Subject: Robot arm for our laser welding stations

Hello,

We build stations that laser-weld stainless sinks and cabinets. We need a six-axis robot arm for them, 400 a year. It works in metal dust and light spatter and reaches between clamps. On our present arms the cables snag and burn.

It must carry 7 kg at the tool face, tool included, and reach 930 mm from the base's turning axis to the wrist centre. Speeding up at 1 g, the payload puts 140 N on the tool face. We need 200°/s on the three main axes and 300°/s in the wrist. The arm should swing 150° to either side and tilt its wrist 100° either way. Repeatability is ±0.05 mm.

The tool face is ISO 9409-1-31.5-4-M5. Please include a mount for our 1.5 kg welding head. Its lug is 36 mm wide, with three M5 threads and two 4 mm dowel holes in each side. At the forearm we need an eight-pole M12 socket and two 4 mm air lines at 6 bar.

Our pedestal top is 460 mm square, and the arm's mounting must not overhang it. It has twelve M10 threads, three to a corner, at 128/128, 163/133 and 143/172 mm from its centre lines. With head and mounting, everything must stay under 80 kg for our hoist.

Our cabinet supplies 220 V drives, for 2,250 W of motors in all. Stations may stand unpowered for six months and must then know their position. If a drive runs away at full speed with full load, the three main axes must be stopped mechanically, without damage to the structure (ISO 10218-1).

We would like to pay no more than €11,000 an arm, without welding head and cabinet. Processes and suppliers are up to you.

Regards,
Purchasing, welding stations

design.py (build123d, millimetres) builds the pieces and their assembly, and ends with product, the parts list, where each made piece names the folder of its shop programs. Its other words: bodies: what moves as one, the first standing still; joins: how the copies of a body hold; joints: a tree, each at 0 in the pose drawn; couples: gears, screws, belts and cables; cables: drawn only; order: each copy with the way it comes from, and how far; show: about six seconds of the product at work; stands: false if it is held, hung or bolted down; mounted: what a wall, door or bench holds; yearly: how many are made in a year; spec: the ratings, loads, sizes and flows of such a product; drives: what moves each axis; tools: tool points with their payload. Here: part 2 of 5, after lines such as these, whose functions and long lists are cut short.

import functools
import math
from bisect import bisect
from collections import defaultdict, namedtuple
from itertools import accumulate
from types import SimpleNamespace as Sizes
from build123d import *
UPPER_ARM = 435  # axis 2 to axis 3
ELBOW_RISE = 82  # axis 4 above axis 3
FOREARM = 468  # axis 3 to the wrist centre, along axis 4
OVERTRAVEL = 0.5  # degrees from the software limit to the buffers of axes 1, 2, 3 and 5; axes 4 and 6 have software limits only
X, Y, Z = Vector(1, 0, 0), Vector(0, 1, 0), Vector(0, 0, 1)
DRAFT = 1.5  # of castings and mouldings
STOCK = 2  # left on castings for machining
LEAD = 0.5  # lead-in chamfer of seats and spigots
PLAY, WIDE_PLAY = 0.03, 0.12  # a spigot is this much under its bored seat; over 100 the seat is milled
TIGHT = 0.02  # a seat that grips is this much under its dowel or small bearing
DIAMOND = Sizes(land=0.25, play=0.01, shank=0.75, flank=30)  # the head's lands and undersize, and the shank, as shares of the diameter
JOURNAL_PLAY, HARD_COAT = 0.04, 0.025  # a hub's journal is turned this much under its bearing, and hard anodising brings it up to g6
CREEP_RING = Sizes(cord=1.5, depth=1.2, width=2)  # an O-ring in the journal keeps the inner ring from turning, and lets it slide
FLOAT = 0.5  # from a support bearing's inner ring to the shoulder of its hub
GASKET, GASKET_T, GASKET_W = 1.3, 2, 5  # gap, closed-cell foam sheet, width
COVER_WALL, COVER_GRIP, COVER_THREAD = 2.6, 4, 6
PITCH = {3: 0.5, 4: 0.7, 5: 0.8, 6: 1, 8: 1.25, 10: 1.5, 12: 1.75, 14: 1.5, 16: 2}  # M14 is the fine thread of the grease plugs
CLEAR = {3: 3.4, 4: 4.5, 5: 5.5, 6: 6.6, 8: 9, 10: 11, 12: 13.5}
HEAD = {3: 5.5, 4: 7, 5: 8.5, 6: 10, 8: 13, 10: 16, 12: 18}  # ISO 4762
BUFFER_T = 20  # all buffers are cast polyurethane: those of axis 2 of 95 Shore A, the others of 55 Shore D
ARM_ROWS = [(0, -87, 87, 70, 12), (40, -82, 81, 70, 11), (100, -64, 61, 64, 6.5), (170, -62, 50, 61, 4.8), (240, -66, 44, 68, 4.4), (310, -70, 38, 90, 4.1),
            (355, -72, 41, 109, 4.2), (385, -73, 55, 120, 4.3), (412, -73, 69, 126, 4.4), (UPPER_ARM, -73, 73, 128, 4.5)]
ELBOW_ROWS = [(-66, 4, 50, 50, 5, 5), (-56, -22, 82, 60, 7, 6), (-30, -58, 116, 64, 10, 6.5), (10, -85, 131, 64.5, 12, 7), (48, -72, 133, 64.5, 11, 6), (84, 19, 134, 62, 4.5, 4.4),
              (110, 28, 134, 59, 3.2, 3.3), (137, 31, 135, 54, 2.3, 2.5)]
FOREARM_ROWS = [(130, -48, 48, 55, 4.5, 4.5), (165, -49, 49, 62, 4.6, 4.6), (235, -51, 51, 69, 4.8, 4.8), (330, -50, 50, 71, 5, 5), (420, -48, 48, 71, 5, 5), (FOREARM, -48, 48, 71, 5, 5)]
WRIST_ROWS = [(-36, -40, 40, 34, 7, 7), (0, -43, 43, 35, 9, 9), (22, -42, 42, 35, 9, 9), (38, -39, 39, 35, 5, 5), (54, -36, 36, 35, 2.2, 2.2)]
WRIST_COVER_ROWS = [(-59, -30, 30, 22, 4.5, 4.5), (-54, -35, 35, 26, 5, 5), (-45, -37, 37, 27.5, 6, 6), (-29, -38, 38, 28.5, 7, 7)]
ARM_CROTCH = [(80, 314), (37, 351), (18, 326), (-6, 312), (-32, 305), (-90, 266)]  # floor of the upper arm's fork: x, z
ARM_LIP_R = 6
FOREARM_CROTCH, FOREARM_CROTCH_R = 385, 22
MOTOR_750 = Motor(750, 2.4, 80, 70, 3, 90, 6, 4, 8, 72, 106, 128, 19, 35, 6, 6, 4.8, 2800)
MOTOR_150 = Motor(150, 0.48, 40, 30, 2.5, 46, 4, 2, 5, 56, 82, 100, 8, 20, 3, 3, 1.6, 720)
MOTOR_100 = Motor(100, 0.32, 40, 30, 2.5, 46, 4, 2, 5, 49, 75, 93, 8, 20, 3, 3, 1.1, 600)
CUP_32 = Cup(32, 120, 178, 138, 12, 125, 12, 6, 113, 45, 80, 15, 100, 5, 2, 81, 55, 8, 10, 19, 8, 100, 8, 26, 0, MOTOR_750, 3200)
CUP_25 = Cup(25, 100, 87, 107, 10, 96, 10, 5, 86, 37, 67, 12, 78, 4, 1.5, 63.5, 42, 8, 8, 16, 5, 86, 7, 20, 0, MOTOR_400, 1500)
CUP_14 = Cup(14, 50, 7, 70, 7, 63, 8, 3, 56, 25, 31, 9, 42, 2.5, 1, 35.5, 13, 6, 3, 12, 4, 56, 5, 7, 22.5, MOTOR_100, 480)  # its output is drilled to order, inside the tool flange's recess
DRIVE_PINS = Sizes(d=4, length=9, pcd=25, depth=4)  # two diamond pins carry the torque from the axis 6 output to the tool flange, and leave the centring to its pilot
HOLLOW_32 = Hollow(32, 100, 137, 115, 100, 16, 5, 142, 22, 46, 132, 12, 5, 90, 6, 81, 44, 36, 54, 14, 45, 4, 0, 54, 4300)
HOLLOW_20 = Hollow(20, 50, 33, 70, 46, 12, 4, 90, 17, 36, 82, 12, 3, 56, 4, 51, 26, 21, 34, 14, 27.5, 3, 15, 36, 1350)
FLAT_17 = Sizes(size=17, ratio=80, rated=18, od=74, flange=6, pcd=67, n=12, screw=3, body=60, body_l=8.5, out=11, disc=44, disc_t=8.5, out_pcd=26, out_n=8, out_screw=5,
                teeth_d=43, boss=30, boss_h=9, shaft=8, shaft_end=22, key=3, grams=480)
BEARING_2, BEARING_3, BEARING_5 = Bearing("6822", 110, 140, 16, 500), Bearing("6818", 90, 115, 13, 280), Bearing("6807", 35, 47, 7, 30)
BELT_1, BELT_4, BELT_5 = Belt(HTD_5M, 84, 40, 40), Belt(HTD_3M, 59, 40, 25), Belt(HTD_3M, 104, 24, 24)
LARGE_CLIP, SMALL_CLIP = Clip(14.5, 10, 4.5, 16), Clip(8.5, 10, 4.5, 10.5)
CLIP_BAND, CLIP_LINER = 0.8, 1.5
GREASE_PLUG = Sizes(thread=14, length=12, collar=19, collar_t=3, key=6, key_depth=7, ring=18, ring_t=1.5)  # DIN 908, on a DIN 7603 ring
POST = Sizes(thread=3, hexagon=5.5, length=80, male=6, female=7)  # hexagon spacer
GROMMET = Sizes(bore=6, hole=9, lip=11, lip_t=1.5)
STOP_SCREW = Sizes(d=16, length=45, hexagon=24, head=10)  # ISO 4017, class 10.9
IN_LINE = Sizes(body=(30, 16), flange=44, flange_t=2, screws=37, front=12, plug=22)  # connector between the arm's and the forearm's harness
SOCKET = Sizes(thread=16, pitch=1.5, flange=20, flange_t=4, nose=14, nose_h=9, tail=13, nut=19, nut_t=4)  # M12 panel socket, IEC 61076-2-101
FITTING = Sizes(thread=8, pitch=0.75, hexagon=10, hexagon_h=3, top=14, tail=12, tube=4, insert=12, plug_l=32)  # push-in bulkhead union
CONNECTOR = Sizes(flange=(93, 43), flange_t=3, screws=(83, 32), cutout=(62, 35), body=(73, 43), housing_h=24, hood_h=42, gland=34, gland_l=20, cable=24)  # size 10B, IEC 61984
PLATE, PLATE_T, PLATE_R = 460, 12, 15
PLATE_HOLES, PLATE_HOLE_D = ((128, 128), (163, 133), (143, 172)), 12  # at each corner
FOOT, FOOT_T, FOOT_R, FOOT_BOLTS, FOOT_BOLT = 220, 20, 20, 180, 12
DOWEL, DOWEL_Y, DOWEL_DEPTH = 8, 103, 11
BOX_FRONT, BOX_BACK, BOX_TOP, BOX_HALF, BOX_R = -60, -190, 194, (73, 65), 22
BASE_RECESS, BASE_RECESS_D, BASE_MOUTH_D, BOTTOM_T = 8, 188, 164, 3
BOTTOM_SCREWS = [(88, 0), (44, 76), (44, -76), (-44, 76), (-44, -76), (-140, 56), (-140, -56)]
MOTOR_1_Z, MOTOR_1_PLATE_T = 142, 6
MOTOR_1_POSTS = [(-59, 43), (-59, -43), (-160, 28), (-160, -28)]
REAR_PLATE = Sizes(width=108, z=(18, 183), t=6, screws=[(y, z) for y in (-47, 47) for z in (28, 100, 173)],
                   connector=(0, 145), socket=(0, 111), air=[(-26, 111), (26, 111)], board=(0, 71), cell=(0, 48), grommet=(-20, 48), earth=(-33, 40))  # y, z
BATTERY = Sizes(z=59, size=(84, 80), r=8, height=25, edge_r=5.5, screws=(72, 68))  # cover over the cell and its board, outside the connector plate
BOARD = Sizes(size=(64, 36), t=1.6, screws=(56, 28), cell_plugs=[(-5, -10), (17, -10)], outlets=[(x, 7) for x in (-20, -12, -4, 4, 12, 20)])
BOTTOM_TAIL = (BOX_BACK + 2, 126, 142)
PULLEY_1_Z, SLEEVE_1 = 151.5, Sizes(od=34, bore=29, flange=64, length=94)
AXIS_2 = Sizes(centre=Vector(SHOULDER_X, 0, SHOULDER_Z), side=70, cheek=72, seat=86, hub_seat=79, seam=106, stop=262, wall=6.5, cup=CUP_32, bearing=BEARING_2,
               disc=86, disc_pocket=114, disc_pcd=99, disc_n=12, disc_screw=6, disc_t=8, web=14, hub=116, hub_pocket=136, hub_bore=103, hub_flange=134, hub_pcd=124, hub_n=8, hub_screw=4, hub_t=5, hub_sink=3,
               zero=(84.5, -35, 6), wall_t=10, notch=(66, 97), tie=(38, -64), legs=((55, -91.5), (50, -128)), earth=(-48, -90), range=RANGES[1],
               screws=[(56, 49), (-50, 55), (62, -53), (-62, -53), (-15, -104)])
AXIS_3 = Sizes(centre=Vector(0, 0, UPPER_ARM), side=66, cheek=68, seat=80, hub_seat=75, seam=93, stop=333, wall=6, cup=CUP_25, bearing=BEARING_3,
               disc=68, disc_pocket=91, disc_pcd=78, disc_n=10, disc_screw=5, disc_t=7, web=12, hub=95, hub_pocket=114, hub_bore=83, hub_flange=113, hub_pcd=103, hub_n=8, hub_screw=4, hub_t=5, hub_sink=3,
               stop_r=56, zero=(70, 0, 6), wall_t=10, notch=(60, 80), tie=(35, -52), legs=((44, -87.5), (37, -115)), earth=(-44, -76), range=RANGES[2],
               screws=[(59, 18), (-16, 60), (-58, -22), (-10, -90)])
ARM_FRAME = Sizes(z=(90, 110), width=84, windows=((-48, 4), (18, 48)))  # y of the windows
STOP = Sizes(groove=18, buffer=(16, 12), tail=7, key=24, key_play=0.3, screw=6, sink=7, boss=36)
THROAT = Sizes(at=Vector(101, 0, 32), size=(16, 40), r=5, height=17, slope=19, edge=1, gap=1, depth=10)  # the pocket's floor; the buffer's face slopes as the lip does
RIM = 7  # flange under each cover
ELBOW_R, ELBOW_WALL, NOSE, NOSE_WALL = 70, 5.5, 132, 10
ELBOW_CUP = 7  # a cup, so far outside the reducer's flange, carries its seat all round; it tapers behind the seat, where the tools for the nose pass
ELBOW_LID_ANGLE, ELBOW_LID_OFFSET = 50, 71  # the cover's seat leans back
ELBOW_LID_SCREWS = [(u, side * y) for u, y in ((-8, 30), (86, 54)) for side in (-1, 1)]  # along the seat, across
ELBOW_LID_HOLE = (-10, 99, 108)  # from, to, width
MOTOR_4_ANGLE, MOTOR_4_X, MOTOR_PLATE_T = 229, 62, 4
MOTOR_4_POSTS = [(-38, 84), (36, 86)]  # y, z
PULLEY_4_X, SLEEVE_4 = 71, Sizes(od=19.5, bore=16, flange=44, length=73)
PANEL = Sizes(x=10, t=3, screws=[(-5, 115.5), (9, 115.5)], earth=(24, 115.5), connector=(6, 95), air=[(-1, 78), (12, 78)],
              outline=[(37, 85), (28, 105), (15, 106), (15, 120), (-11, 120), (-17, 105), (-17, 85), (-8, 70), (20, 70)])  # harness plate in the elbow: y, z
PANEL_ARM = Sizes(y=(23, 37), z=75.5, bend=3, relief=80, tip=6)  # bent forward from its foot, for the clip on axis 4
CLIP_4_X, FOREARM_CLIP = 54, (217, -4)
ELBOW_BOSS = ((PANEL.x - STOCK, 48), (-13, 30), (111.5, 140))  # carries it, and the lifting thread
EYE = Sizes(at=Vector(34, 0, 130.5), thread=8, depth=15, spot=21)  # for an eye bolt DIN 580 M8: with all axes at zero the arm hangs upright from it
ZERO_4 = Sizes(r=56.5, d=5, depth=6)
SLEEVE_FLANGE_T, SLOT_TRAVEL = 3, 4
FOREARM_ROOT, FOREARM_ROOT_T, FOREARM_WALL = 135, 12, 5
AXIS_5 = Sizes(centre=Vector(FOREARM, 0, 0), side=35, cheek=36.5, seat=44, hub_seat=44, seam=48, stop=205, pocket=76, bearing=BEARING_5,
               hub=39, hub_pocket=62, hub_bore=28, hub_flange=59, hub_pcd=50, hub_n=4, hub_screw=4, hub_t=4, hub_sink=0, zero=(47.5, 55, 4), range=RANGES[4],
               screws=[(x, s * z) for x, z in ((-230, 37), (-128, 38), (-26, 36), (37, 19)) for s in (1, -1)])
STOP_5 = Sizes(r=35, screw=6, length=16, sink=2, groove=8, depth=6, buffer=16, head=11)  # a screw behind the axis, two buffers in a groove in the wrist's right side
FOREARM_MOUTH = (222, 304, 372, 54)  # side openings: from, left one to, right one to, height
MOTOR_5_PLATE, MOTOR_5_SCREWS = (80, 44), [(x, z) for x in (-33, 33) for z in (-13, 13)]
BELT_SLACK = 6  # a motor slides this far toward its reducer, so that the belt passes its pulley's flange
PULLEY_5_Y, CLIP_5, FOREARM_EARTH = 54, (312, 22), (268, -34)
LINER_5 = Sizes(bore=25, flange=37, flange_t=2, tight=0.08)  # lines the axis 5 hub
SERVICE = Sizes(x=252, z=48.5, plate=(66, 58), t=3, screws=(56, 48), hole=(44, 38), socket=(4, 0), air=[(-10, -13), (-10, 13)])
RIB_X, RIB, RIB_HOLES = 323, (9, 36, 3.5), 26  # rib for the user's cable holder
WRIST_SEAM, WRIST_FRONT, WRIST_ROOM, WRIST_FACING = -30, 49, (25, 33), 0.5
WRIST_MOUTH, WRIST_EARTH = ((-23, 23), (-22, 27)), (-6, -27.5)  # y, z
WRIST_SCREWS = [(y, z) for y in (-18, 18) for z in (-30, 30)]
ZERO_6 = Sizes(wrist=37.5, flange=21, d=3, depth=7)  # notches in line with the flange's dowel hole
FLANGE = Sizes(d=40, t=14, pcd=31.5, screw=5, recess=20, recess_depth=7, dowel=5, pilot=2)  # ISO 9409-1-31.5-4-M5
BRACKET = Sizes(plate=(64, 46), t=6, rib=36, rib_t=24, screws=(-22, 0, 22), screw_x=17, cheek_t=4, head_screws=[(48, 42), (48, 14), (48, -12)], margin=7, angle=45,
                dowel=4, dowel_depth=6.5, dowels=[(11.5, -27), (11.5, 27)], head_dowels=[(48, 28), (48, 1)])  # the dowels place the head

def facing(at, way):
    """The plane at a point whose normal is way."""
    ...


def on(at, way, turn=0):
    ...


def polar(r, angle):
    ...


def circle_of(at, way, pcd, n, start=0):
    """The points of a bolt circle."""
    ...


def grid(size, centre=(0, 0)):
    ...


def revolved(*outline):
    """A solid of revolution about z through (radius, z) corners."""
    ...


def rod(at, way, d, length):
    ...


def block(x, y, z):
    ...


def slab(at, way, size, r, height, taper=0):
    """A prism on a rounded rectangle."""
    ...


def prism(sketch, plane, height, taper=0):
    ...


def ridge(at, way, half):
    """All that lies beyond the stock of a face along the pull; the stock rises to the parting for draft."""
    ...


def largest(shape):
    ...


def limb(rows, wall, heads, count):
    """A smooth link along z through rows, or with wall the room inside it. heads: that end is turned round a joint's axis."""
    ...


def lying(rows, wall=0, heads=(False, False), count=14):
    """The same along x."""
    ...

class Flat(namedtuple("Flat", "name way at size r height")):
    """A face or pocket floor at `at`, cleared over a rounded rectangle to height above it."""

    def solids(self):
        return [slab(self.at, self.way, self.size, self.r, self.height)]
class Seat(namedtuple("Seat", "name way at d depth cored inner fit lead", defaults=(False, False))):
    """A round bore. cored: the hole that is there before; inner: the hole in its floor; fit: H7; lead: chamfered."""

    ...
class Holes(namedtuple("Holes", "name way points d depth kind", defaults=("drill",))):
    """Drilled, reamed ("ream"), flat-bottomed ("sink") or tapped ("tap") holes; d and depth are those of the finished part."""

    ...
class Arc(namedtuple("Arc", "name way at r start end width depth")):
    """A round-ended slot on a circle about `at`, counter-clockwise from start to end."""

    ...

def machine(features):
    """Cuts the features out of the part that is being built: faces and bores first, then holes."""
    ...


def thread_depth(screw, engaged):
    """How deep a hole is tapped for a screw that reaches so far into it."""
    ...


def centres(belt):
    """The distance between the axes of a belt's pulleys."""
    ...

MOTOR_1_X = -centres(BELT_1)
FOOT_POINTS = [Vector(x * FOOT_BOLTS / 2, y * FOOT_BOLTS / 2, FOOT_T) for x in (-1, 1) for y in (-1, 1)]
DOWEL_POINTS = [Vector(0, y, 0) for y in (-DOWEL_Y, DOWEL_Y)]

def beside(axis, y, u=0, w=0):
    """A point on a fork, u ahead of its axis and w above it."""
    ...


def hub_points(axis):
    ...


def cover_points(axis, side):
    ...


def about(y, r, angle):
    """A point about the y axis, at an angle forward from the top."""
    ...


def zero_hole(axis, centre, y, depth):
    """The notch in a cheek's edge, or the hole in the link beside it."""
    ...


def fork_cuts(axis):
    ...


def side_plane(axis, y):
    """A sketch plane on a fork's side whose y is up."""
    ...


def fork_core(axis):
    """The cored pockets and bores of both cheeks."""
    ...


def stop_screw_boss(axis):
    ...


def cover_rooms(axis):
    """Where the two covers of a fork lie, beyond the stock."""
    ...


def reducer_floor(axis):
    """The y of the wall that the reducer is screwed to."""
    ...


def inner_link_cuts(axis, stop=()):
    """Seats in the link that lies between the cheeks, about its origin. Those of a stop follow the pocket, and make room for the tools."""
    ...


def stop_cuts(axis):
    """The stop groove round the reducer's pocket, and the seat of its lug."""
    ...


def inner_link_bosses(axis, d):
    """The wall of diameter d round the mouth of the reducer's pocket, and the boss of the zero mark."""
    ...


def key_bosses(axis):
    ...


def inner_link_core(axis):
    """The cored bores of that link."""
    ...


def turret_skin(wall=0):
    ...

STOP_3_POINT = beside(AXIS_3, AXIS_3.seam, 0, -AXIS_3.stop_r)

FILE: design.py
ARM_CUTS = [*inner_link_cuts(AXIS_2), *fork_cuts(AXIS_3), Holes("stop screw", Y, [STOP_3_POINT], STOP_SCREW.d, AXIS_3.seam - AXIS_3.cheek + 2 * PITCH[STOP_SCREW.d], "tap")]


@functools.cache
def arm_skin(wall=0):
    return limb(ARM_ROWS, wall, (True, True), 60)


def arm_gap(wall=0):
    floor = [(x + 0.5 * wall, z - 1.1 * wall) for x, z in ARM_CROTCH]
    with BuildSketch(mode=Mode.PRIVATE) as outline:
        Polygon(*reversed(floor), (floor[0][0], 540), (floor[-1][0], 540), align=None)
        fillet([v for v in outline.vertices() if floor[-1][0] + 1 < v.X < floor[1][0] - 1], 20)
        fillet([v for v in outline.vertices() if abs(v.X - floor[1][0]) < 0.1], ARM_LIP_R)
    gap = prism(outline.sketch, Plane.XZ.offset(-AXIS_3.cheek - wall), 2 * (AXIS_3.cheek + wall))
    sides = gap.edges().group_by(Axis.Y)
    return gap.chamfer(wall - 1, None, sides[0] + sides[-1]) if wall else gap  # inside, the corner makes way for the looms


@functools.cache
def arm_outside():
    with BuildPart() as outside:
        add(arm_skin())
        add(cover_rooms(AXIS_3), mode=Mode.SUBTRACT)
    return outside.part


def arm_frame():
    """A wall across the arm, where it lands on the buffers of axis 2. The looms pass its right window."""
    low, high = ARM_FRAME.z
    return block((-100, 100), (-100, 100), ARM_FRAME.z) - [slab((0, (right + left) / 2, low), Z, (ARM_FRAME.width, left - right), 10, high - low) for right, left in ARM_FRAME.windows]


@functools.cache
def arm_core():
    axis, low, wall = AXIS_3, AXIS_2, AXIS_3.wall
    reach, floor = axis.seam - RIM, reducer_floor(low)
    with BuildPart() as core:
        add(arm_skin(wall))
        add(block((-100, 100), (-reach, reach), (-100, UPPER_ARM - 62)), mode=Mode.INTERSECT)
        add(arm_gap(wall), mode=Mode.SUBTRACT)
        boss = 2 * (ARM_ROWS[0][2] - 3)
        add([rod(Y * (floor - low.wall_t), Y, boss, low.wall_t + STOCK + 1), rod(-Y * (low.side - low.bearing.width - 5), -Y, boss, 30),
             *inner_link_bosses(low, boss + 2), stop_screw_boss(axis)], mode=Mode.SUBTRACT)  # reducer wall, bearing boss
        add(arm_frame(), mode=Mode.SUBTRACT)
        add([inner_link_core(low), *fork_core(axis)])
    return core.part


@functools.cache
def make_upper_arm():
    with BuildPart() as arm:
        add(arm_outside())
        add(arm_gap(), mode=Mode.SUBTRACT)
        add(arm_core(), mode=Mode.SUBTRACT)
        machine(ARM_CUTS)
    return arm.part


# ================================================================ elbow housing
LID_WAY = Vector(-math.sin(math.radians(ELBOW_LID_ANGLE)), 0, math.cos(math.radians(ELBOW_LID_ANGLE)))
LID_UP = Vector(LID_WAY.Z, 0, -LID_WAY.X)
RING_4_X = FOREARM_ROOT - HOLLOW_20.out
MOTOR_4_Y, MOTOR_4_Z = (a + b for a, b in zip(polar(centres(BELT_4), MOTOR_4_ANGLE), (0, ELBOW_RISE)))
MOTOR_4_SEAT = MOTOR_4_X + MOTOR_PLATE_T


def on_axis_4(x):
    return Vector(x, 0, ELBOW_RISE)


def on_lid(u, y, height=0):
    return LID_WAY * (ELBOW_LID_OFFSET + height) + LID_UP * u + Y * y


RING_4_POINTS = circle_of(on_axis_4(RING_4_X - NOSE_WALL), -X, HOLLOW_20.ring_pcd, HOLLOW_20.ring_n, HOLLOW_20.ring_start)
ELBOW_CUTS = [
    *inner_link_cuts(AXIS_3, stop_cuts(AXIS_3)),
    Seat("nose", X, on_axis_4(NOSE + 4), 124, 4, 0, HOLLOW_20.od),
    Seat("well for the reducer", X, on_axis_4(NOSE), HOLLOW_20.od + 3, NOSE - FOREARM_ROOT + HOLLOW_20.flange + 5, HOLLOW_20.od - 2, HOLLOW_20.ring - 2 * STOCK, False, True),
    Seat("reducer seat", X, on_axis_4(FOREARM_ROOT - HOLLOW_20.flange - 5), HOLLOW_20.ring, HOLLOW_20.out - HOLLOW_20.flange - 5, HOLLOW_20.ring - 2 * STOCK, HOLLOW_20.collar - 2, True, True),
    Seat("hole for the input shaft", X, on_axis_4(RING_4_X), HOLLOW_20.collar + 2, NOSE_WALL + STOCK + 1, HOLLOW_20.collar - 2, HOLLOW_20.collar + 2),
    Holes("reducer screws", X, [p + X * NOSE_WALL for p in RING_4_POINTS], CLEAR[HOLLOW_20.ring_screw], NOSE_WALL + STOCK + 1),
    Holes("room for the pulley", -X, [on_axis_4(RING_4_X - NOSE_WALL - STOCK)], HOLLOW_20.collar + 6, STOCK, "sink"),
    Holes("screw faces", -X, [p - X * STOCK for p in RING_4_POINTS], 13, STOCK, "sink"),
    Holes("motor posts", -X, [Vector(MOTOR_4_SEAT - STOCK, y, z) for y, z in MOTOR_4_POSTS], 14, STOCK, "sink"),
    Holes("motor plate screws", -X, [Vector(MOTOR_4_SEAT, y, z) for y, z in MOTOR_4_POSTS], 5, thread_depth(5, 8), "tap"),
    Flat("seat of the harness plate", -X, Vector(PANEL.x, sum(ELBOW_BOSS[1]) / 2, PANEL.earth[1]), (52, 14), 6, STOCK + 1),
    Holes("harness plate and earth screws", -X, [Vector(PANEL.x, y, z) for y, z in (*PANEL.screws, PANEL.earth)], 4, thread_depth(4, 7), "tap"),
    Holes("zero notch", X, [on_axis_4(NOSE) + Y * ZERO_4.r], ZERO_4.d, ZERO_4.depth, "sink"),
    Holes("spot face", Z, [EYE.at + Z * STOCK], EYE.spot, STOCK, "sink"),
    Holes("lifting thread", Z, [EYE.at], EYE.thread, EYE.depth, "tap"),
    Flat("pocket for the buffer", -Z, THROAT.at, [side + 2 * THROAT.gap for side in THROAT.size], THROAT.r + THROAT.gap, THROAT.depth),
    Flat("cover face", LID_WAY, on_lid(46, 0), (150, 160), 10, 6),
    Holes("cover screws", LID_WAY, [on_lid(u, y) for u, y in ELBOW_LID_SCREWS], 4, thread_depth(4, 7), "tap"),
]


@functools.cache
def elbow_skin(wall=0):
    return lying(ELBOW_ROWS, wall, count=26)


def lid_mouth():
    """The opening under the elbow cover, with a lug at each screw."""
    low, high, width = ELBOW_LID_HOLE
    with BuildSketch(mode=Mode.PRIVATE) as mouth:
        with Locations((0, (low + high) / 2)):
            RectangleRounded(width, high - low, 10)
        with Locations(*[(y, u) for u, y in ELBOW_LID_SCREWS]):
            Circle(5.5, mode=Mode.SUBTRACT)
    return mouth.sketch


def lid_plane(height):
    return Plane(origin=on_lid(0, 0, height), x_dir=LID_UP.cross(LID_WAY), z_dir=LID_WAY)


def barrel(r, half):
    """A drum about y with draft from its middle and broken edges."""
    edge = r - half * math.tan(math.radians(DRAFT))
    return revolved((0, -half), (edge - 1, -half), (edge, 1 - half), (r, 0), (edge, half - 1), (edge - 1, half), (0, half)).moved(on((0, 0, 0), Y))


@functools.cache
def elbow_outside():
    with BuildPart() as outside:
        add(elbow_skin())
        add([ridge(on_lid(0, 0), LID_WAY, AXIS_3.side), ridge(on_axis_4(NOSE), X, 56)], mode=Mode.SUBTRACT)
        add(barrel(ELBOW_R, AXIS_3.side))
    return outside.part


@functools.cache
def elbow_core():
    axis, unit, wall = AXIS_3, HOLLOW_20, ELBOW_WALL
    floor, nose_wall = reducer_floor(axis), RING_4_X - NOSE_WALL - STOCK
    back, flange = floor - axis.wall_t, axis.cup.od / 2
    with BuildPart() as core:
        add(elbow_skin(wall))
        add([block((nose_wall, 200), (-99, 99), (-99, 200)), block((-99, -58), (-99, 99), (-99, 200)), slab(on_lid(42, 0, -RIM), LID_WAY, (300, 300), 1, 99)], mode=Mode.SUBTRACT)
        add(barrel(ELBOW_R - wall - 0.5, axis.side - 12))
        add(prism(lid_mouth(), lid_plane(-RIM - 1), RIM + 6))
        add([revolved((0, back), (flange, back), (flange + ELBOW_CUP, floor), (flange + ELBOW_CUP, 80), (0, 80)).moved(on((0, 0, 0), Y)), block((-80, 0), (back, 80), (-90, 30)),
             *inner_link_bosses(axis, 2 * ELBOW_R + 1), *key_bosses(axis), block(*ELBOW_BOSS), rod(-Y * (axis.side - axis.bearing.width - 4), -Y, 2 * ELBOW_R - 8, 30),
             *(rod((MOTOR_4_SEAT - STOCK, y, z), X, 12, 30) for y, z in MOTOR_4_POSTS)], mode=Mode.SUBTRACT)  # reducer cup, bearing boss, motor posts
        add(inner_link_core(axis))
        step = FOREARM_ROOT - unit.flange - 5 + STOCK
        add(revolved((0, nose_wall - 1), (unit.collar / 2 - 1, nose_wall - 1), (unit.collar / 2 - 1, RING_4_X + STOCK), (unit.ring / 2 - STOCK, RING_4_X + STOCK), (unit.ring / 2 - STOCK, step),
                     (unit.od / 2 - 1, step), (unit.od / 2 - 1, NOSE + 5), (0, NOSE + 5)).moved(on(on_axis_4(0), X)))
    return largest(core.part)


@functools.cache
def make_elbow_housing():
    with BuildPart() as elbow:
        add(elbow_outside())
        add(elbow_core(), mode=Mode.SUBTRACT)
        machine(ELBOW_CUTS)
    return elbow.part


# ================================================================ forearm
MOTOR_5_X = FOREARM - centres(BELT_5)
FLANGE_4_POINTS = circle_of(X * FOREARM_ROOT, -X, HOLLOW_20.pcd, HOLLOW_20.n, 15)
FLANGE_5_POINTS = circle_of(beside(AXIS_5, AXIS_5.seat), Y, FLAT_17.pcd, FLAT_17.n)
MOTOR_5_POINTS = [Vector(MOTOR_5_X + x, AXIS_5.seat, z) for x, z in MOTOR_5_SCREWS]
SERVICE_POINTS = [Vector(SERVICE.x + u * SERVICE.screws[0] / 2, v * SERVICE.screws[1] / 2, SERVICE.z) for u in (-1, 1) for v in (-1, 1)]
CLIP_5_POINT = Vector(CLIP_5[0], -AXIS_5.seam, CLIP_5[1] + SMALL_CLIP.reach)
FOREARM_CLIP_POINT = Vector(FOREARM_CLIP[0], -AXIS_5.seam, FOREARM_CLIP[1])
FOREARM_EARTH_POINT = Vector(FOREARM_EARTH[0], -AXIS_5.seam, FOREARM_EARTH[1])
STOP_5_POINT = beside(AXIS_5, STOP_5.sink - AXIS_5.seam, -STOP_5.r)
FOREARM_CUTS = [
    Seat("root", -X, X * (FOREARM_ROOT - 4), 136, 4, 0, HOLLOW_20.boss - 2 * STOCK),
    Seat("reducer seat", -X, X * FOREARM_ROOT, HOLLOW_20.boss, FOREARM_ROOT_T + 1, HOLLOW_20.boss - 2 * STOCK, HOLLOW_20.boss, True, True),
    Holes("reducer screws", -X, FLANGE_4_POINTS, HOLLOW_20.screw, thread_depth(HOLLOW_20.screw, 8), "tap"),
    *(cut for side, bore, pocket in ((1, FLAT_17.body, AXIS_5.pocket), (-1, AXIS_5.hub, AXIS_5.hub_pocket)) for cut in (
        Flat("cover face", Y * side, Vector((AXIS_5.stop + FOREARM + 60) / 2, side * AXIS_5.seam, 0), (FOREARM + 60 - AXIS_5.stop, 124), 10, 26),
        Seat("flange pocket", Y * side, beside(AXIS_5, side * AXIS_5.seam), pocket, AXIS_5.seam - AXIS_5.seat, 0, bore - 2 * STOCK),
        Seat("seat of the axis 5 reducer" if side > 0 else "seat of the support hub", Y * side, beside(AXIS_5, side * AXIS_5.seat), bore, AXIS_5.seat - AXIS_5.cheek + 1, bore - 2 * STOCK, bore, True, True),
        Holes("cover screws", Y * side, cover_points(AXIS_5, side), 3, thread_depth(3, RIM), "tap"))),
    Flat("motor plate seat", Y, Vector(MOTOR_5_X + (BELT_SLACK - SLOT_TRAVEL / 2) / 2, AXIS_5.seat, 0), (MOTOR_5_PLATE[0] + BELT_SLACK + SLOT_TRAVEL, MOTOR_5_PLATE[1] + 6), 6, 6),
    Holes("reducer screws", Y, FLANGE_5_POINTS, FLAT_17.screw, AXIS_5.seat - AXIS_5.cheek + 1.5, "tap"),
    Holes("motor plate screws", Y, MOTOR_5_POINTS, 4, thread_depth(4, 6), "tap"),
    Holes("support hub screws", -Y, hub_points(AXIS_5), AXIS_5.hub_screw, AXIS_5.hub_seat - AXIS_5.cheek + 1.5, "tap"),
    Holes("cable clips and earth screw", -Y, [FOREARM_CLIP_POINT, FOREARM_EARTH_POINT, CLIP_5_POINT], 4, RIM + 3, "tap"),
    Holes("seat of the stop screw", -Y, [STOP_5_POINT - Y * STOP_5.sink], HEAD[STOP_5.screw] + 1, STOP_5.sink, "sink"),
    Holes("stop screw", -Y, [STOP_5_POINT], STOP_5.screw, AXIS_5.seam - AXIS_5.cheek, "tap"),
    zero_hole(AXIS_5, AXIS_5.centre, -AXIS_5.seam, AXIS_5.seam - AXIS_5.cheek + 1),
    Holes("zero notch", -X, [Vector(FOREARM_ROOT, ZERO_4.r, 0)], ZERO_4.d, ZERO_4.depth, "sink"),
    Holes("cable holder screws", Z, [Vector(RIB_X, y * RIB_HOLES / 2, FOREARM_ROWS[3][2] + RIB[2]) for y in (-1, 1)], 3, 5, "tap"),
    Flat("seat of the service plate", Z, Vector(SERVICE.x, 0, SERVICE.z), (SERVICE.plate[0] + 3, SERVICE.plate[1] + 3), 6, 5),
    Holes("service plate screws", Z, SERVICE_POINTS, 3, thread_depth(3, 7), "tap"),
]


@functools.cache
def forearm_skin(wall=0):
    return lying(FOREARM_ROWS, wall, (False, True))


def forearm_gap(wall=0):
    return slab((FOREARM_CROTCH + 100 - wall, 0, -70), Z, (200, 2 * (AXIS_5.cheek + wall)), FOREARM_CROTCH_R + wall, 140)


def forearm_mouths():
    """The cored openings in the sides, each as (side, middle x, length, height, corner radius)."""
    start, left, right, height = FOREARM_MOUTH
    return [(1, (start + left) / 2, left - start, height, 12), (-1, (start + right) / 2, right - start, height, 12), (1, MOTOR_5_X, MOTOR_100.frame + 2 * BELT_SLACK + 2, MOTOR_100.frame + 4, 4)]


@functools.cache
def forearm_outside():
    axis = AXIS_5
    length, width, height = RIB
    top = FOREARM_ROWS[3][2] + height
    with BuildPart() as outside:
        add(forearm_skin())
        rooms = [Solid.extrude(Face(Wire.make_polygon([(x, side * y, -99) for x, y in ((axis.stop + STOCK + 2, axis.seam + STOCK), (axis.stop + STOCK, 99), (600, 99), (600, axis.seam + STOCK))])), Z * 198)
                 for side in (1, -1)]
        add([ridge(X * FOREARM_ROOT, -X, 56), *rooms], mode=Mode.SUBTRACT)
        ends = [Wire.make_polygon([(RIB_X - l / 2 - 2, y, top - 7), (RIB_X + l / 2 + 2, y, top - 7), (RIB_X + l / 2 - 1, y, z), (RIB_X - l / 2 + 1, y, z)])
                for y, l, z in ((-width / 2, length - 1, top - 0.5), (0, length, top), (width / 2, length - 1, top - 0.5))]
        add(Solid.make_loft(ends, True))
    return outside.part


@functools.cache
def forearm_core():
    axis, reach = AXIS_5, AXIS_5.seam - RIM
    with BuildPart() as core:
        add(forearm_skin(FOREARM_WALL))
        add(block((FOREARM_ROOT + FOREARM_ROOT_T, FOREARM_CROTCH - FOREARM_WALL - 1), (-reach, reach), (-60, 60)), mode=Mode.INTERSECT)
        add([slab((SERVICE.x, 0, SERVICE.z - 7), Z, [side + 8 for side in SERVICE.plate], 8, 20), block((FOREARM_MOUTH[1] - 2, 400), (axis.seat - 10, 60), (-27, 27))], mode=Mode.SUBTRACT)  # pads for screws
        add([slab((x, side * 30, 0), Y * side, (length, height), r, axis.seam + STOCK - 30) for side, x, length, height, r in forearm_mouths()])
        add([slab((SERVICE.x, 0, 30), Z, SERVICE.hole, 6, 24), rod(X * (FOREARM_ROOT - 5), X, HOLLOW_20.boss - 2 * STOCK, FOREARM_ROOT_T + 7)])
    return core.part


def forearm_bores():
    return [rod(beside(AXIS_5, side * 30), Y * side, bore - 2 * STOCK, AXIS_5.seam + STOCK - 30) for side, bore in ((1, FLAT_17.body), (-1, AXIS_5.hub))]


@functools.cache
def make_forearm():
    with BuildPart() as forearm:
        add(forearm_outside())
        add([forearm_gap(), *forearm_bores()], mode=Mode.SUBTRACT)
        add(forearm_core(), mode=Mode.SUBTRACT)
        machine(FOREARM_CUTS)
    return forearm.part


# ================================================================ wrist body
OUTPUT_5_Y = AXIS_5.seat - FLAT_17.out
OUTPUT_5_WALL = 6
OUTPUT_5_POINTS = circle_of(Y * OUTPUT_5_Y, Y, FLAT_17.out_pcd, FLAT_17.out_n)
CUP_6_X = WRIST_FRONT + CUP_14.collar
FLANGE_6_POINTS = circle_of(X * WRIST_FRONT, X, CUP_14.pcd, CUP_14.n, CUP_14.start)
WRIST_SIDE = AXIS_5.side - WRIST_FACING
WRIST_EARTH_POINT = Vector(WRIST_SEAM, *WRIST_EARTH)
# Degrees from the wrist's front to the face of a buffer and to the middle of its head.
BUFFER_5_FACE = 180 - AXIS_5.range[1] - OVERTRAVEL - math.degrees(math.asin(STOP_5.screw / 2 / STOP_5.r))
BUFFER_5_HEAD = BUFFER_5_FACE - math.degrees((STOP_5.buffer - STOP_5.groove / 2) / STOP_5.r)
WRIST_CUTS = [
    Flat("side toward the reducer", Y, Vector((WRIST_SEAM + WRIST_FRONT) / 2, WRIST_SIDE, 0), (WRIST_FRONT - WRIST_SEAM + 10, 90), 4, STOCK),
    Seat("seat of the axis 5 output", Y, Y * WRIST_SIDE, FLAT_17.disc, WRIST_SIDE - OUTPUT_5_Y, 0, 0, True, True),
    Holes("output screws", Y, OUTPUT_5_POINTS, CLEAR[FLAT_17.out_screw], OUTPUT_5_WALL + STOCK + 1),
    Seat("bearing seat", -Y, -Y * AXIS_5.side, BEARING_5.od - TIGHT, BEARING_5.width, BEARING_5.od - 7, BEARING_5.od - 7, True, True),
    Seat("screw face", -Y, Y * WRIST_ROOM[0], FLAT_17.out_pcd + 10, OUTPUT_5_Y - OUTPUT_5_WALL - WRIST_ROOM[0], 0, 0),
    Arc("stop groove", -Y, -Y * AXIS_5.side, STOP_5.r, BUFFER_5_HEAD, 360 - BUFFER_5_HEAD, STOP_5.groove, STOP_5.depth),
    Holes("seats of the buffers", -Y, [about(-AXIS_5.side, STOP_5.r, 90 + s * BUFFER_5_HEAD) for s in (1, -1)], STOP_5.head, STOP_5.depth, "sink"),
    zero_hole(AXIS_5, Vector(), -AXIS_5.side, 5),
    Seat("front", X, X * (WRIST_FRONT + 4), 84, 4, 0, CUP_14.pilot - 2 * STOCK),
    Seat("adapter seat", X, X * WRIST_FRONT, CUP_14.pilot, 15, CUP_14.pilot - 2 * STOCK, CUP_14.pilot, True, True),
    Holes("reducer screws", X, FLANGE_6_POINTS, CUP_14.screw, thread_depth(CUP_14.screw, 9), "tap"),
    Holes("zero notch", X, [Vector(WRIST_FRONT, 0, ZERO_6.wrist)], ZERO_6.d, ZERO_6.depth, "sink"),
    Flat("cover face", -X, X * WRIST_SEAM, (80, 92), 4, 4),
    Holes("cover screws", -X, [Vector(WRIST_SEAM, y, z) for y, z in WRIST_SCREWS], 3, thread_depth(3, 6), "tap"),
    Holes("earth screw", -X, [WRIST_EARTH_POINT], 4, 12, "tap"),
]


@functools.cache
def wrist_outside():
    with BuildPart() as outside:
        add(lying(WRIST_ROWS))
        add([ridge(X * WRIST_SEAM, -X, 35), ridge(X * WRIST_FRONT, X, 36)], mode=Mode.SUBTRACT)
    return outside.part


@functools.cache
def wrist_core():
    (half, high), (across_mouth, up_mouth), back = WRIST_ROOM, WRIST_MOUTH, WRIST_SEAM + 10
    with BuildPart() as core:
        add(slab(X * back, X, (2 * half, 2 * high), 8, WRIST_FRONT - 14 - back))
        add(slab((back + 1, 0, sum(up_mouth) / 2), -X, (across_mouth[1] - across_mouth[0], up_mouth[1] - up_mouth[0]), 5, 16))
        add([rod(X * (WRIST_FRONT - 15), X, CUP_14.pilot - 2 * STOCK, 20), rod((0, 0, 0), -Y, BEARING_5.od - 7, AXIS_5.side + 1)])
    return core.part

@functools.cache
def make_wrist_body():
    with BuildPart() as wrist:
        add(wrist_outside())
        add(wrist_core(), mode=Mode.SUBTRACT)
        machine(WRIST_CUTS)
    return wrist.part


# ================================================================ covers and gaskets
# A cover is cut from its link's skin. It is drawn on its seat: z = 0 is the casting's face, and the rim lies one gasket above it.
Cover = namedtuple("Cover", "skin seat end along points screw")


def fork_cover(skin, axis, side):
    return Cover(skin, side_plane(axis, side * axis.seam), axis.stop - axis.centre.Z + GASKET, Y, tuple(map(tuple, cover_points(axis, side))), 4)


@functools.cache
def closed_elbow(wall=0):
    return elbow_skin(wall) - block((-99, ELBOW_ROWS[0][0] + wall), (-99, 99), (-99, 200)) if wall else elbow_skin()


@functools.cache
def closed_wrist(wall=0):
    skin = lying(WRIST_COVER_ROWS, wall)
    return skin - block((-99, WRIST_COVER_ROWS[0][0] + wall), (-99, 99), (-99, 99)) if wall else skin


BATTERY_SEAT = Plane(origin=(BOX_BACK - REAR_PLATE.t, 0, BATTERY.z), x_dir=-Y, z_dir=-X)


@functools.cache
def battery_skin(wall=0):
    box = slab(BATTERY_SEAT.origin, -X, [side - 2 * wall for side in BATTERY.size], BATTERY.r - wall, BATTERY.height - wall, DRAFT)
    return box.fillet(BATTERY.edge_r - wall, box.edges().group_by(Axis.X)[0])


COVERS = {
    "left turret": fork_cover(turret_skin, AXIS_2, 1),
    "right turret": fork_cover(turret_skin, AXIS_2, -1),
    "left arm": fork_cover(arm_skin, AXIS_3, 1),
    "right arm": fork_cover(arm_skin, AXIS_3, -1),
    "forearm": Cover(forearm_skin, side_plane(AXIS_5, -AXIS_5.seam), AXIS_5.stop - FOREARM + GASKET, X, tuple(map(tuple, cover_points(AXIS_5, -1))), 3),
    "elbow": Cover(closed_elbow, lid_plane(0), -200, Y, tuple(tuple(on_lid(u, y)) for u, y in ELBOW_LID_SCREWS), 4),
    "wrist": Cover(closed_wrist, facing(X * WRIST_SEAM, -X), -200, Y, tuple((WRIST_SEAM, y, z) for y, z in WRIST_SCREWS), 3),
    "battery": Cover(battery_skin, BATTERY_SEAT, -200, Y, tuple(tuple(BATTERY_SEAT.from_local_coords(point)) for point in grid(BATTERY.screws)), 3),
}
# Two covers are gated on the edge of their sealing face, which looks this way. Their gaskets are relieved there, whichever way round they lie
RIM_GATES, GATE_RELIEF = {"elbow": X, "wrist": Y}, Sizes(r=16, depth=0.8)


def cover_screws(cover):
    return [cover.seat.to_local_coords(Vector(point)) for point in cover.points]


def cover_body(cover, wall, low):
    """The skin, less wall, from low upward; its end wall leans by the draft."""
    end, lean, sideways = cover.end + wall, 100 * math.tan(math.radians(DRAFT)), cover.along.cross(Z) * 200
    corners = [cover.along * u + Z * z - sideways for u, z in ((end, low), (end + lean, low + 100), (300, low + 100), (300, low))]
    return largest(cover.skin(wall).transform_shape(cover.seat.forward_transform) & Solid.extrude(Face(Wire.make_polygon(corners)), sideways * 2))


def cover_room(cover):
    """The inside, which is rounded by half the wall where it meets an end wall."""
    room = cover_body(cover, COVER_WALL, GASKET / 2)
    ends = [face for face in room.faces().filter_by(GeomType.PLANE) if abs(face.center().dot(cover.along) - cover.end - COVER_WALL) < 1]
    corner = [edge for face in ends for edge in face.edges() if edge.center().Z > GASKET]
    return room.fillet(COVER_WALL / 2, corner) if corner else room


def cover_fittings(cover):
    """Round each screw: the boss, its counterbore, the foot that limits the gasket's squeeze, and the hole."""
    sink, hole, taper = HEAD[cover.screw] / 2 + 0.3, CLEAR[cover.screw] / 2, 70 * math.tan(math.radians(0.7))
    boss, foot = sink + cover.screw / 2 - 0.2, hole + 1.5

    def post(point, r, low):
        return revolved((0, low), (r, low), (r + taper, 70), (0, 70)).moved(Pos(point))

    points = cover_screws(cover)
    stand = revolved((0, 0), (foot - 0.1, 0), (foot, GASKET + 0.5), (0, GASKET + 0.5))
    pin = revolved((0, -1), (hole + 0.06 + 0.01 * COVER_GRIP, -1), (hole, COVER_GRIP + 0.5), (0, COVER_GRIP + 0.5))
    return [post(point, boss, 0) for point in points], [post(point, sink, COVER_GRIP) for point in points], *([shape.moved(Pos(point)) for point in points] for shape in (stand, pin))


@functools.cache
def cover_shell(name):
    cover = COVERS[name]
    bosses, counterbores, feet, holes = cover_fittings(cover)
    with BuildPart() as shell:
        add(cover_body(cover, 0, GASKET))
        add(cover_room(cover) - bosses, mode=Mode.SUBTRACT)
        add(feet)
        add(counterbores, mode=Mode.SUBTRACT)
        add(holes, mode=Mode.SUBTRACT)
    return shell.part


@functools.cache
def farthest(rim, way):
    """Where a cover's rim reaches farthest along way: the place of its gate."""
    points = [rim @ (k / 400) for k in range(400)]
    reach = max(point.dot(way) for point in points)
    points = [point for point in points if point.dot(way) > reach - 0.02]
    return sum(points, Vector()) / len(points)


def gasket_outline(name):
    cover = COVERS[name]
    outer, inner = (cover_body(cover, wall, GASKET).faces().sort_by(Axis.Z)[0].moved(Pos(0, 0, -GASKET)) for wall in (0, GASKET_W))
    foot = CLEAR[cover.screw] / 2 + 1.7
    with BuildSketch(mode=Mode.PRIVATE) as room:
        add(Face(inner.outer_wire()))
        with Locations(cover_screws(cover)):
            Circle(foot + 1.5, mode=Mode.SUBTRACT)
    with BuildSketch(mode=Mode.PRIVATE) as band:
        add(Face(outer.outer_wire()))
        add(room.sketch, mode=Mode.SUBTRACT)
        with Locations(cover_screws(cover)):
            Circle(foot, mode=Mode.SUBTRACT)
        for way in (RIM_GATES[name], -RIM_GATES[name]) if name in RIM_GATES else ():
            with Locations(farthest(outer.outer_wire(), way) + way * (GATE_RELIEF.r - GATE_RELIEF.depth)):
                Circle(GATE_RELIEF.r, mode=Mode.SUBTRACT)
    return max(band.faces(), key=lambda face: face.area)


@functools.cache
def gasket(name):
    with BuildPart() as seal:
        extrude(gasket_outline(name), amount=GASKET_T, dir=Z)
    return seal.part


def make_left_turret_cover():
    return cover_shell("left turret")


def make_right_turret_cover():
    return cover_shell("right turret")


def make_left_arm_cover():
    return cover_shell("left arm")


def make_right_arm_cover():
    return cover_shell("right arm")


def make_forearm_cover():
    return cover_shell("forearm")


def make_elbow_cover():
    return cover_shell("elbow")


def make_wrist_cover():
    return cover_shell("wrist")


def make_battery_cover():
    return cover_shell("battery")


def make_turret_gasket():
    return gasket("right turret")


def make_arm_gasket():
    return gasket("right arm")


def make_forearm_gasket():
    return gasket("forearm")


def make_elbow_gasket():
    return gasket("elbow")


def make_wrist_gasket():
    return gasket("wrist")


def make_battery_gasket():
    return gasket("battery")


# ================================================================ turned pieces but for the tool flange
# outer and inner: the (radius, z) corners of outside and bore, both with z rising. grooves: (root diameter, from z, to z) in the outside.
Turned = namedtuple("Turned", "outer inner holes grooves", defaults=((), ()))


def steps(*lengths, inside=False):
    """A stepped profile from (diameter, from z, to z), with every outer corner chamfered."""
    sign, corners = -1 if inside else 1, []
    for k, (d, low, high) in enumerate(lengths):
        for z, way, other in ((low, 1, k - 1), (high, -1, k + 1)):
            step = sign * (d - lengths[other][0]) / 2 if 0 <= other < len(lengths) else 99
            edge = [(d / 2 - sign * LEAD, z), (d / 2, z + way * LEAD)][::way]
            corners += edge if d and step > 2 * LEAD else [(d / 2, z)]
    return corners


def spigot(seat):
    return seat - (PLAY if seat <= 100 else WIDE_PLAY)


def turned(piece):
    with BuildPart() as part:
        with BuildSketch(Plane.XZ):
            Polygon(*piece.outer, *reversed(piece.inner), align=None)
            for root, low, high in piece.grooves:
                with Locations((root / 2, low)):
                    Rectangle(root, high - low, align=Align.MIN, mode=Mode.SUBTRACT)
        revolve(axis=Axis.Z)
        machine(piece.holes)
    return part.part


def ring_of(z, pcd, n, start=0):
    return circle_of((0, 0, z), Z, pcd, n, start)


def output_disc(axis):
    """z = 0 lies on the reducer's output; the spigot centres in its bore, the body in the cheek. The grease plug's hole also leads to the wave generator's screw."""
    cup, seat = axis.cup, axis.seat - axis.side + 1
    top = seat + axis.disc_t
    return Turned(steps((spigot(cup.bore), -3, 0), (spigot(axis.disc), 0, seat), (axis.disc_pocket - 3, seat, top)),
                  steps((0, -3, axis.web), (cup.out_pcd + HEAD[cup.out_screw] + 4, axis.web, top), inside=True),
                  [Holes("output screws", Z, ring_of(axis.web, cup.out_pcd, cup.out_n), CLEAR[cup.out_screw], axis.web + 1),
                   Holes("cheek screws", Z, ring_of(top, axis.disc_pcd, axis.disc_n), CLEAR[axis.disc_screw], axis.disc_t + 1),
                   Holes("grease plug", Z, [Z * axis.web], GREASE_PLUG.thread, axis.web + 6, "tap")])


def journal_middle(axis):
    return axis.side - axis.hub_seat - axis.bearing.width / 2


def support_hub(axis):
    """z = 0 lies on the cheek's seat; the bearing's inner ring slides along the journal, so that the reducer alone places the link."""
    shoulder, middle = axis.side - axis.hub_seat + FLOAT, journal_middle(axis)
    end, points = middle - axis.bearing.width / 2, ring_of(axis.hub_t, axis.hub_pcd, axis.hub_n, 180 / axis.hub_n - 90)
    sinks = [Holes("counterbores", Z, points, HEAD[axis.hub_screw] + 0.5, axis.hub_sink, "sink")] if axis.hub_sink else []
    return Turned(steps((axis.bearing.d - JOURNAL_PLAY, end, shoulder), (spigot(axis.hub) - HARD_COAT, shoulder, 0), (axis.hub_flange, 0, axis.hub_t)),
                  [(axis.hub_bore / 2 + 1.5, end), (axis.hub_bore / 2, end + 1.5), (axis.hub_bore / 2, axis.hub_t - 3), (axis.hub_bore / 2 + 3, axis.hub_t)],
                  [*sinks, Holes("cheek screws", Z, points, CLEAR[axis.hub_screw], axis.hub_t + 1)],
                  [(axis.bearing.d - 2 * CREEP_RING.depth, middle - CREEP_RING.width / 2, middle + CREEP_RING.width / 2)])


def hub_liner(axis):
    """It is pressed into the hub, whose z it shares, and covers both its edges."""
    end, top, bore = journal_middle(axis) - axis.bearing.width / 2 - 0.5, axis.hub_t + LINER_5.flange_t, LINER_5.bore / 2
    return Turned(steps((axis.hub_bore + LINER_5.tight, end, axis.hub_t), (LINER_5.flange, axis.hub_t, top)),
                  [(bore + 0.7, end), (bore, end + 0.7), (bore, axis.hub_t), (bore + LINER_5.flange_t, top)])


def motor_points(motor, z):
    return ring_of(z, motor.pcd, motor.holes, 45)


def drum_points(motor, z):
    """The posts of a cable drum stand beside two flats of its motor."""
    return ring_of(z, motor.frame + 10, 2)


def motor_adapter(cup, drum=True):
    """z = 0 lies on the reducer's flange; an O-ring fills the step at the mouth of its recess, and the motor's holes stop short of the grease."""
    motor, floor, gland = cup.motor, -cup.spigot_l - 0.3, -0.75 * cup.cord
    pilot, recess, groove = motor.pilot_h + 0.5 - cup.adapter, cup.spigot / 2, cup.spigot / 2 + 1.3 * cup.cord
    bore = steps((motor.pilot, -cup.adapter, pilot), (2 * motor.shaft + 4, pilot, floor), inside=True)
    return Turned(steps((spigot(cup.pilot), -cup.adapter, -cup.collar), (cup.od, -cup.collar, 0)), [*bore, (recess, floor), (recess, gland), (groove, gland), (groove, 0)],
                  [Holes("motor screws", -Z, motor_points(motor, -cup.adapter), motor.screw, thread_depth(motor.screw, cup.reach), "tap"),
                   Holes("reducer screws", -Z, ring_of(-cup.collar, cup.pcd, cup.n, cup.start), CLEAR[cup.screw], cup.collar + 1),
                   *([Holes("drum posts", -Z, drum_points(motor, -cup.adapter), POST.thread, thread_depth(POST.thread, POST.male), "tap")] if drum else [])])


def cable_sleeve(sleeve, unit):
    """z = 0 lies on the hollow unit's boss; the sleeve keeps the cables off the fast input shaft."""
    bore, top = sleeve.bore / 2, SLEEVE_FLANGE_T
    return Turned(steps((sleeve.od, -sleeve.length, -2), (unit.shaft, -2, 0), (sleeve.flange, 0, top)),
                  [(bore + 0.7, -sleeve.length), (bore, 0.7 - sleeve.length), (bore, top - 3), (bore + 3, top)],
                  [Holes("screws", Z, ring_of(top, unit.sleeve_pcd, 3), CLEAR[3], top + 1)])


FLANGE_FACE = FLANGE.t - FLANGE.pilot
FLANGE_FLOOR = FLANGE_FACE - FLANGE.recess_depth
FLANGE_WEB, FLANGE_WELL = FLANGE_FLOOR - CUP_14.out_screw, CUP_14.out_pcd + HEAD[CUP_14.out_screw] + 1  # one well under the recess takes the heads of the output screws, with the room of DIN 974
TURNED = {
    "shoulder disc": output_disc(AXIS_2),
    "elbow disc": output_disc(AXIS_3),
    "shoulder hub": support_hub(AXIS_2),
    "elbow hub": support_hub(AXIS_3),
    "wrist hub": support_hub(AXIS_5),
    "wrist liner": hub_liner(AXIS_5),
    "shoulder adapter": motor_adapter(CUP_32),
    "elbow adapter": motor_adapter(CUP_25),
    "wrist adapter": motor_adapter(CUP_14, drum=False),
    "base sleeve": cable_sleeve(SLEEVE_1, HOLLOW_32),
    "forearm sleeve": cable_sleeve(SLEEVE_4, HOLLOW_20),
    "tool flange": Turned(steps((FLANGE.d - 0.02, -FLANGE.pilot, FLANGE_FACE)),
                          steps((CUP_14.disc + PLAY, -FLANGE.pilot, 0), (0, 0, FLANGE_WEB), (FLANGE_WELL, FLANGE_WEB, FLANGE_FLOOR), (FLANGE.recess, FLANGE_FLOOR, FLANGE_FACE), inside=True),
                          [Holes("output screws", Z, ring_of(FLANGE_WEB, CUP_14.out_pcd, CUP_14.out_n), CLEAR[CUP_14.out_screw], FLANGE_WEB + 1),
                           Holes("zero notch", Z, ring_of(FLANGE_FACE, 2 * ZERO_6.flange, 1, 90), ZERO_6.d, ZERO_6.depth, "sink"),
                           Holes("tool screws", Z, ring_of(FLANGE_FACE, FLANGE.pcd, 4, 45), FLANGE.screw, thread_depth(FLANGE.screw, 6), "tap"),
                           Holes("tool dowel", Z, ring_of(FLANGE_FACE, FLANGE.pcd, 1, 90), FLANGE.dowel, 6, "ream"),
                           Holes("drive pins", Z, ring_of(FLANGE_FACE, DRIVE_PINS.pcd, 2), DRIVE_PINS.d * DIAMOND.shank - TIGHT, FLANGE_FACE + 0.5, "ream")]),
}


def make_shoulder_disc():
    return turned(TURNED["shoulder disc"])


def make_elbow_disc():
    return turned(TURNED["elbow disc"])


def make_shoulder_hub():
    return turned(TURNED["shoulder hub"])


def make_elbow_hub():
    return turned(TURNED["elbow hub"])


def make_wrist_hub():
    return turned(TURNED["wrist hub"])


def make_wrist_liner():
    return turned(TURNED["wrist liner"])


def make_shoulder_adapter():
    return turned(TURNED["shoulder adapter"])


def make_elbow_adapter():
    return turned(TURNED["elbow adapter"])


def make_wrist_adapter():
    return turned(TURNED["wrist adapter"])


def make_base_sleeve():
    return turned(TURNED["base sleeve"])


def make_forearm_sleeve():
    return turned(TURNED["forearm sleeve"])


def make_tool_flange():
    return turned(TURNED["tool flange"])


# ================================================================ plates
# Each lies on z = 0: the laser cuts its outline, and its holes are drilled afterwards. The thick buffers are moulded to their outlines, and the wrist's are cut on a steel-rule die.
Plate = namedtuple("Plate", "outline t holes")


def through(name, t, points, d, kind="drill"):
    return Holes(name, Z, [Vector(*point[:2], t) for point in map(tuple, points)], d, t + (2 * PITCH[d] if kind == "tap" else 1), kind)


def dowel_seats(t, points, d):
    """Reamed through a plate, for a round dowel and a diamond pin by turns."""
    return [through("dowels", t, points[::2], d - TIGHT, "ream"), through("diamond pins", t, points[1::2], d * DIAMOND.shank - TIGHT, "ream")]


def plate(piece):
    with BuildPart() as part:
        extrude(piece.outline, amount=piece.t, dir=Z)
        machine(piece.holes)
    return part.part


PLATE_POINTS = [(u * x, v * y) for x, y in PLATE_HOLES for u, v in grid((2, 2))]


def mounting_plate():
    with BuildSketch() as outline:
        RectangleRounded(PLATE, PLATE, PLATE_R)
        with Locations(PLATE_POINTS):
            Circle(PLATE_HOLE_D / 2, mode=Mode.SUBTRACT)
    return Plate(outline.sketch, PLATE_T, [through("foot bolts", PLATE_T, FOOT_POINTS, FOOT_BOLT, "tap"), *dowel_seats(PLATE_T, DOWEL_POINTS, DOWEL)])


def bottom_plate():
    back, narrow, wide = BOTTOM_TAIL
    with BuildSketch() as outline:
        Circle(BASE_RECESS_D / 2 - 0.5)
        Polygon((BOX_FRONT + 4, -wide / 2), (BOX_FRONT + 4, wide / 2), (back, narrow / 2), (back, -narrow / 2), align=None)
        fillet(outline.vertices().group_by(Axis.X)[0], 6)
        with Locations(BOTTOM_SCREWS):
            Circle(CLEAR[4] / 2, mode=Mode.SUBTRACT)
    return Plate(outline.sketch, BOTTOM_T, [])


def connector_plate():  # its y is the base's z
    rear, (low, high) = REAR_PLATE, REAR_PLATE.z
    with BuildSketch() as outline:
        with Locations((0, (low + high) / 2)):
            RectangleRounded(rear.width, high - low, 8)
        with Locations(rear.connector):
            RectangleRounded(*CONNECTOR.cutout, 3, mode=Mode.SUBTRACT)
        with Locations(rear.socket):
            Circle(SOCKET.thread / 2 + 0.2, mode=Mode.SUBTRACT)
        with Locations(rear.air):
            Circle(FITTING.thread / 2 + 0.3, mode=Mode.SUBTRACT)
        with Locations(rear.grommet):
            Circle(GROMMET.hole / 2, mode=Mode.SUBTRACT)
    return Plate(outline.sketch, rear.t, [through("plate screws", rear.t, rear.screws, CLEAR[4]),
                                          through("board and battery cover", rear.t, grid(BOARD.screws, rear.board) + grid(BATTERY.screws, (0, BATTERY.z)), 3, "tap"),
                                          through("connector, cell clip and earth", rear.t, [*grid(CONNECTOR.screws, rear.connector), rear.cell, rear.earth], 4, "tap")])


def in_line_points(z, centre=(0, 0)):
    return [Vector(centre[0] + side * IN_LINE.screws / 2, centre[1], z) for side in (-1, 1)]


def clip_centre(clip):
    return Vector(clip.reach, 0, clip.d / 2 + CLIP_LINER + CLIP_BAND)


PANEL_CLIP = Vector(LARGE_CLIP.reach, PANEL_ARM.z - PANEL_ARM.bend, CLIP_4_X - PANEL.x + PANEL.t)


def harness_plate():  # its x and y are the elbow's y and z
    arm, (inner, outer) = PANEL_ARM, PANEL_ARM.y
    with BuildSketch() as outline:
        Polygon(*PANEL.outline, (inner - PANEL.t, arm.relief), (inner, arm.relief), (inner, arm.z), (outer, arm.z), align=None)
        fillet([v for v in outline.vertices() if not arm.z - 1 < v.Y < arm.relief + 1], 3)
        fillet([v for v in outline.vertices() if abs(v.Y - arm.relief) < 0.1], 1.4)
        with Locations(PANEL.connector):
            RectangleRounded(*(side + 0.6 for side in IN_LINE.body), 1, mode=Mode.SUBTRACT)
        with Locations(PANEL.air):
            Circle(FITTING.thread / 2 + 0.3, mode=Mode.SUBTRACT)
        with Locations(PANEL.screws):
            Circle(CLEAR[4] / 2, mode=Mode.SUBTRACT)
    return Plate(outline.sketch, PANEL.t, [through("connector screws", PANEL.t, in_line_points(0, PANEL.connector), 3, "tap"),
                                           Holes("clip screw", Y, [PANEL_CLIP], 4, PANEL.t + 2 * PITCH[4], "tap")])


def panel_arm():
    """Its x is the plate's, and its y runs forward from the end of the bend."""
    (inner, outer), tip, ahead = PANEL_ARM.y, PANEL_ARM.tip, PANEL_CLIP.Z - PANEL.t - PANEL_ARM.bend
    with BuildSketch(mode=Mode.PRIVATE) as outline:
        Polygon((inner, 0), (outer, 0), (outer, 2 * tip), (PANEL_CLIP.X + tip, ahead + tip), (PANEL_CLIP.X - tip, ahead + tip), (PANEL_CLIP.X - tip, ahead - tip), (inner, 2 * tip), align=None)
        fillet([v for v in outline.vertices() if v.Y > tip], 3)
    return outline.sketch


def service_plate():
    with BuildSketch() as outline:
        RectangleRounded(*SERVICE.plate, 5)
        with GridLocations(*SERVICE.screws, 2, 2):
            Circle(CLEAR[3] / 2, mode=Mode.SUBTRACT)
        with Locations(SERVICE.socket):
            Circle(SOCKET.thread / 2 + 0.2, mode=Mode.SUBTRACT)
        with Locations(SERVICE.air):
            Circle(FITTING.thread / 2 + 0.3, mode=Mode.SUBTRACT)
    return Plate(outline.sketch, SERVICE.t, [])


def motor_plate(motor, t, corners, posts, screw, slide, turn=0, hooks=()):
    """About the motor's axis. Its slots lie along the belt, which is tightened by drawing the motor, or a hook hole, with a spring scale."""
    with BuildSketch() as outline:
        Polygon(*corners, align=None)
        fillet(outline.vertices(), 6)
        Circle(motor.pilot / 2 + 0.1, mode=Mode.SUBTRACT)
        with Locations(posts):
            SlotCenterToCenter(SLOT_TRAVEL, CLEAR[screw], rotation=slide, mode=Mode.SUBTRACT)
        for hook in hooks:
            with Locations(hook):
                Circle(3.5, mode=Mode.SUBTRACT)
    return Plate(outline.sketch, t, [through("motor screws", t, ring_of(0, motor.pcd, motor.holes, 45 + turn), motor.screw, "tap")])


def base_motor_plate():
    posts = [(x - MOTOR_1_X, y) for x, y in MOTOR_1_POSTS]
    (front, wide), (back, narrow) = posts[0], posts[2]
    half = [(front + 11, wide + 9), (-MOTOR_750.frame / 2, MOTOR_750.frame / 2 + 1), (back - 11, narrow + 7)]
    return motor_plate(MOTOR_750, MOTOR_1_PLATE_T, half + [(x, -y) for x, y in reversed(half)], posts, 6, 0, hooks=[(back - 3, 0)])


def elbow_motor_plate():
    posts = [(y - MOTOR_4_Y, z - MOTOR_4_Z) for y, z in MOTOR_4_POSTS]
    (_, high), (far, low), edge = *posts, MOTOR_150.frame / 2 + 1
    sleeve_y, sleeve_z = -MOTOR_4_Y, ELBOW_RISE - MOTOR_4_Z
    corners = [(-edge, -edge), (edge + 1, -edge), (edge + 1, 2), (far + 8, low - 14), (far + 8, low + 7), (far - 6, low + 7), (sleeve_y + 10, sleeve_z - 13),
               (sleeve_y - 11, sleeve_z - 13), (sleeve_y - 20, high + 8), (-edge, high + 8)]
    return motor_plate(MOTOR_150, MOTOR_PLATE_T, corners, posts, 5, MOTOR_4_ANGLE, 90)


def forearm_motor_plate():
    length, width = MOTOR_5_PLATE
    return motor_plate(MOTOR_100, MOTOR_PLATE_T, [(u * length / 2, v * width / 2) for u, v in ((1, 1), (-1, 1), (-1, -1), (1, -1))], MOTOR_5_SCREWS, 4, 0)


def tilted(along, up):
    """A point of the bracket, along the flange's axis and up from it, in the head's x and z."""
    (cos, sin) = polar(1, BRACKET.angle)
    return along * cos + up * sin, up * cos - along * sin


def cheek_dowels():
    return [tilted(*point) for point in BRACKET.dowels] + BRACKET.head_dowels


def bracket_cheek():
    rim, (top, _, low) = BRACKET.margin, BRACKET.head_screws
    foot, reach = BRACKET.t + 0.5, BRACKET.plate[0] / 2
    with BuildSketch() as outline:
        Polygon(tilted(foot, reach + 11), tilted(foot, -reach), tilted(BRACKET.screw_x + rim, -reach), (low[0] + rim - 1, low[1] - rim - 2), (top[0] + rim - 1, top[1] + rim), (top[0] - rim, top[1] + rim), align=None)
        fillet(outline.vertices(), 4)
        with Locations([tilted(BRACKET.screw_x, up) for up in BRACKET.screws] + BRACKET.head_screws):
            Circle(CLEAR[5] / 2, mode=Mode.SUBTRACT)
    return Plate(outline.sketch, BRACKET.cheek_t, dowel_seats(BRACKET.cheek_t, cheek_dowels(), BRACKET.dowel))


def buffer_place(axis, s):
    """A buffer in the plane of its lug, whose key lies on +x: the origin is the stop screw's middle as it touches, and x runs to the buffer's back."""
    free = (axis.range[1] - axis.range[0]) / 2 + OVERTRAVEL
    lean = math.degrees(math.asin((STOP_SCREW.d / 2 + STOP.buffer[1]) / 2 / axis.stop_r))
    return Rot(0, 0, s * (180 - free)) * Pos(axis.stop_r, 0, 0) * Rot(0, 0, -s * (90 + lean))


def fork_buffer():
    (width, thick), r = STOP.buffer, STOP_SCREW.d / 2
    with BuildSketch() as outline:
        Polygon((r - 3, -width / 2), (r + thick, -width / 2), (r + thick, width / 2), (r - 3, width / 2), align=None)
        with Locations((-1, 0)):
            Circle(r + 1, mode=Mode.SUBTRACT)
        with Locations((r + thick + STOP.tail / 3, 0)):
            Circle(STOP.tail / 2 + 0.1)
    return Plate(outline.sketch, BUFFER_T, [])
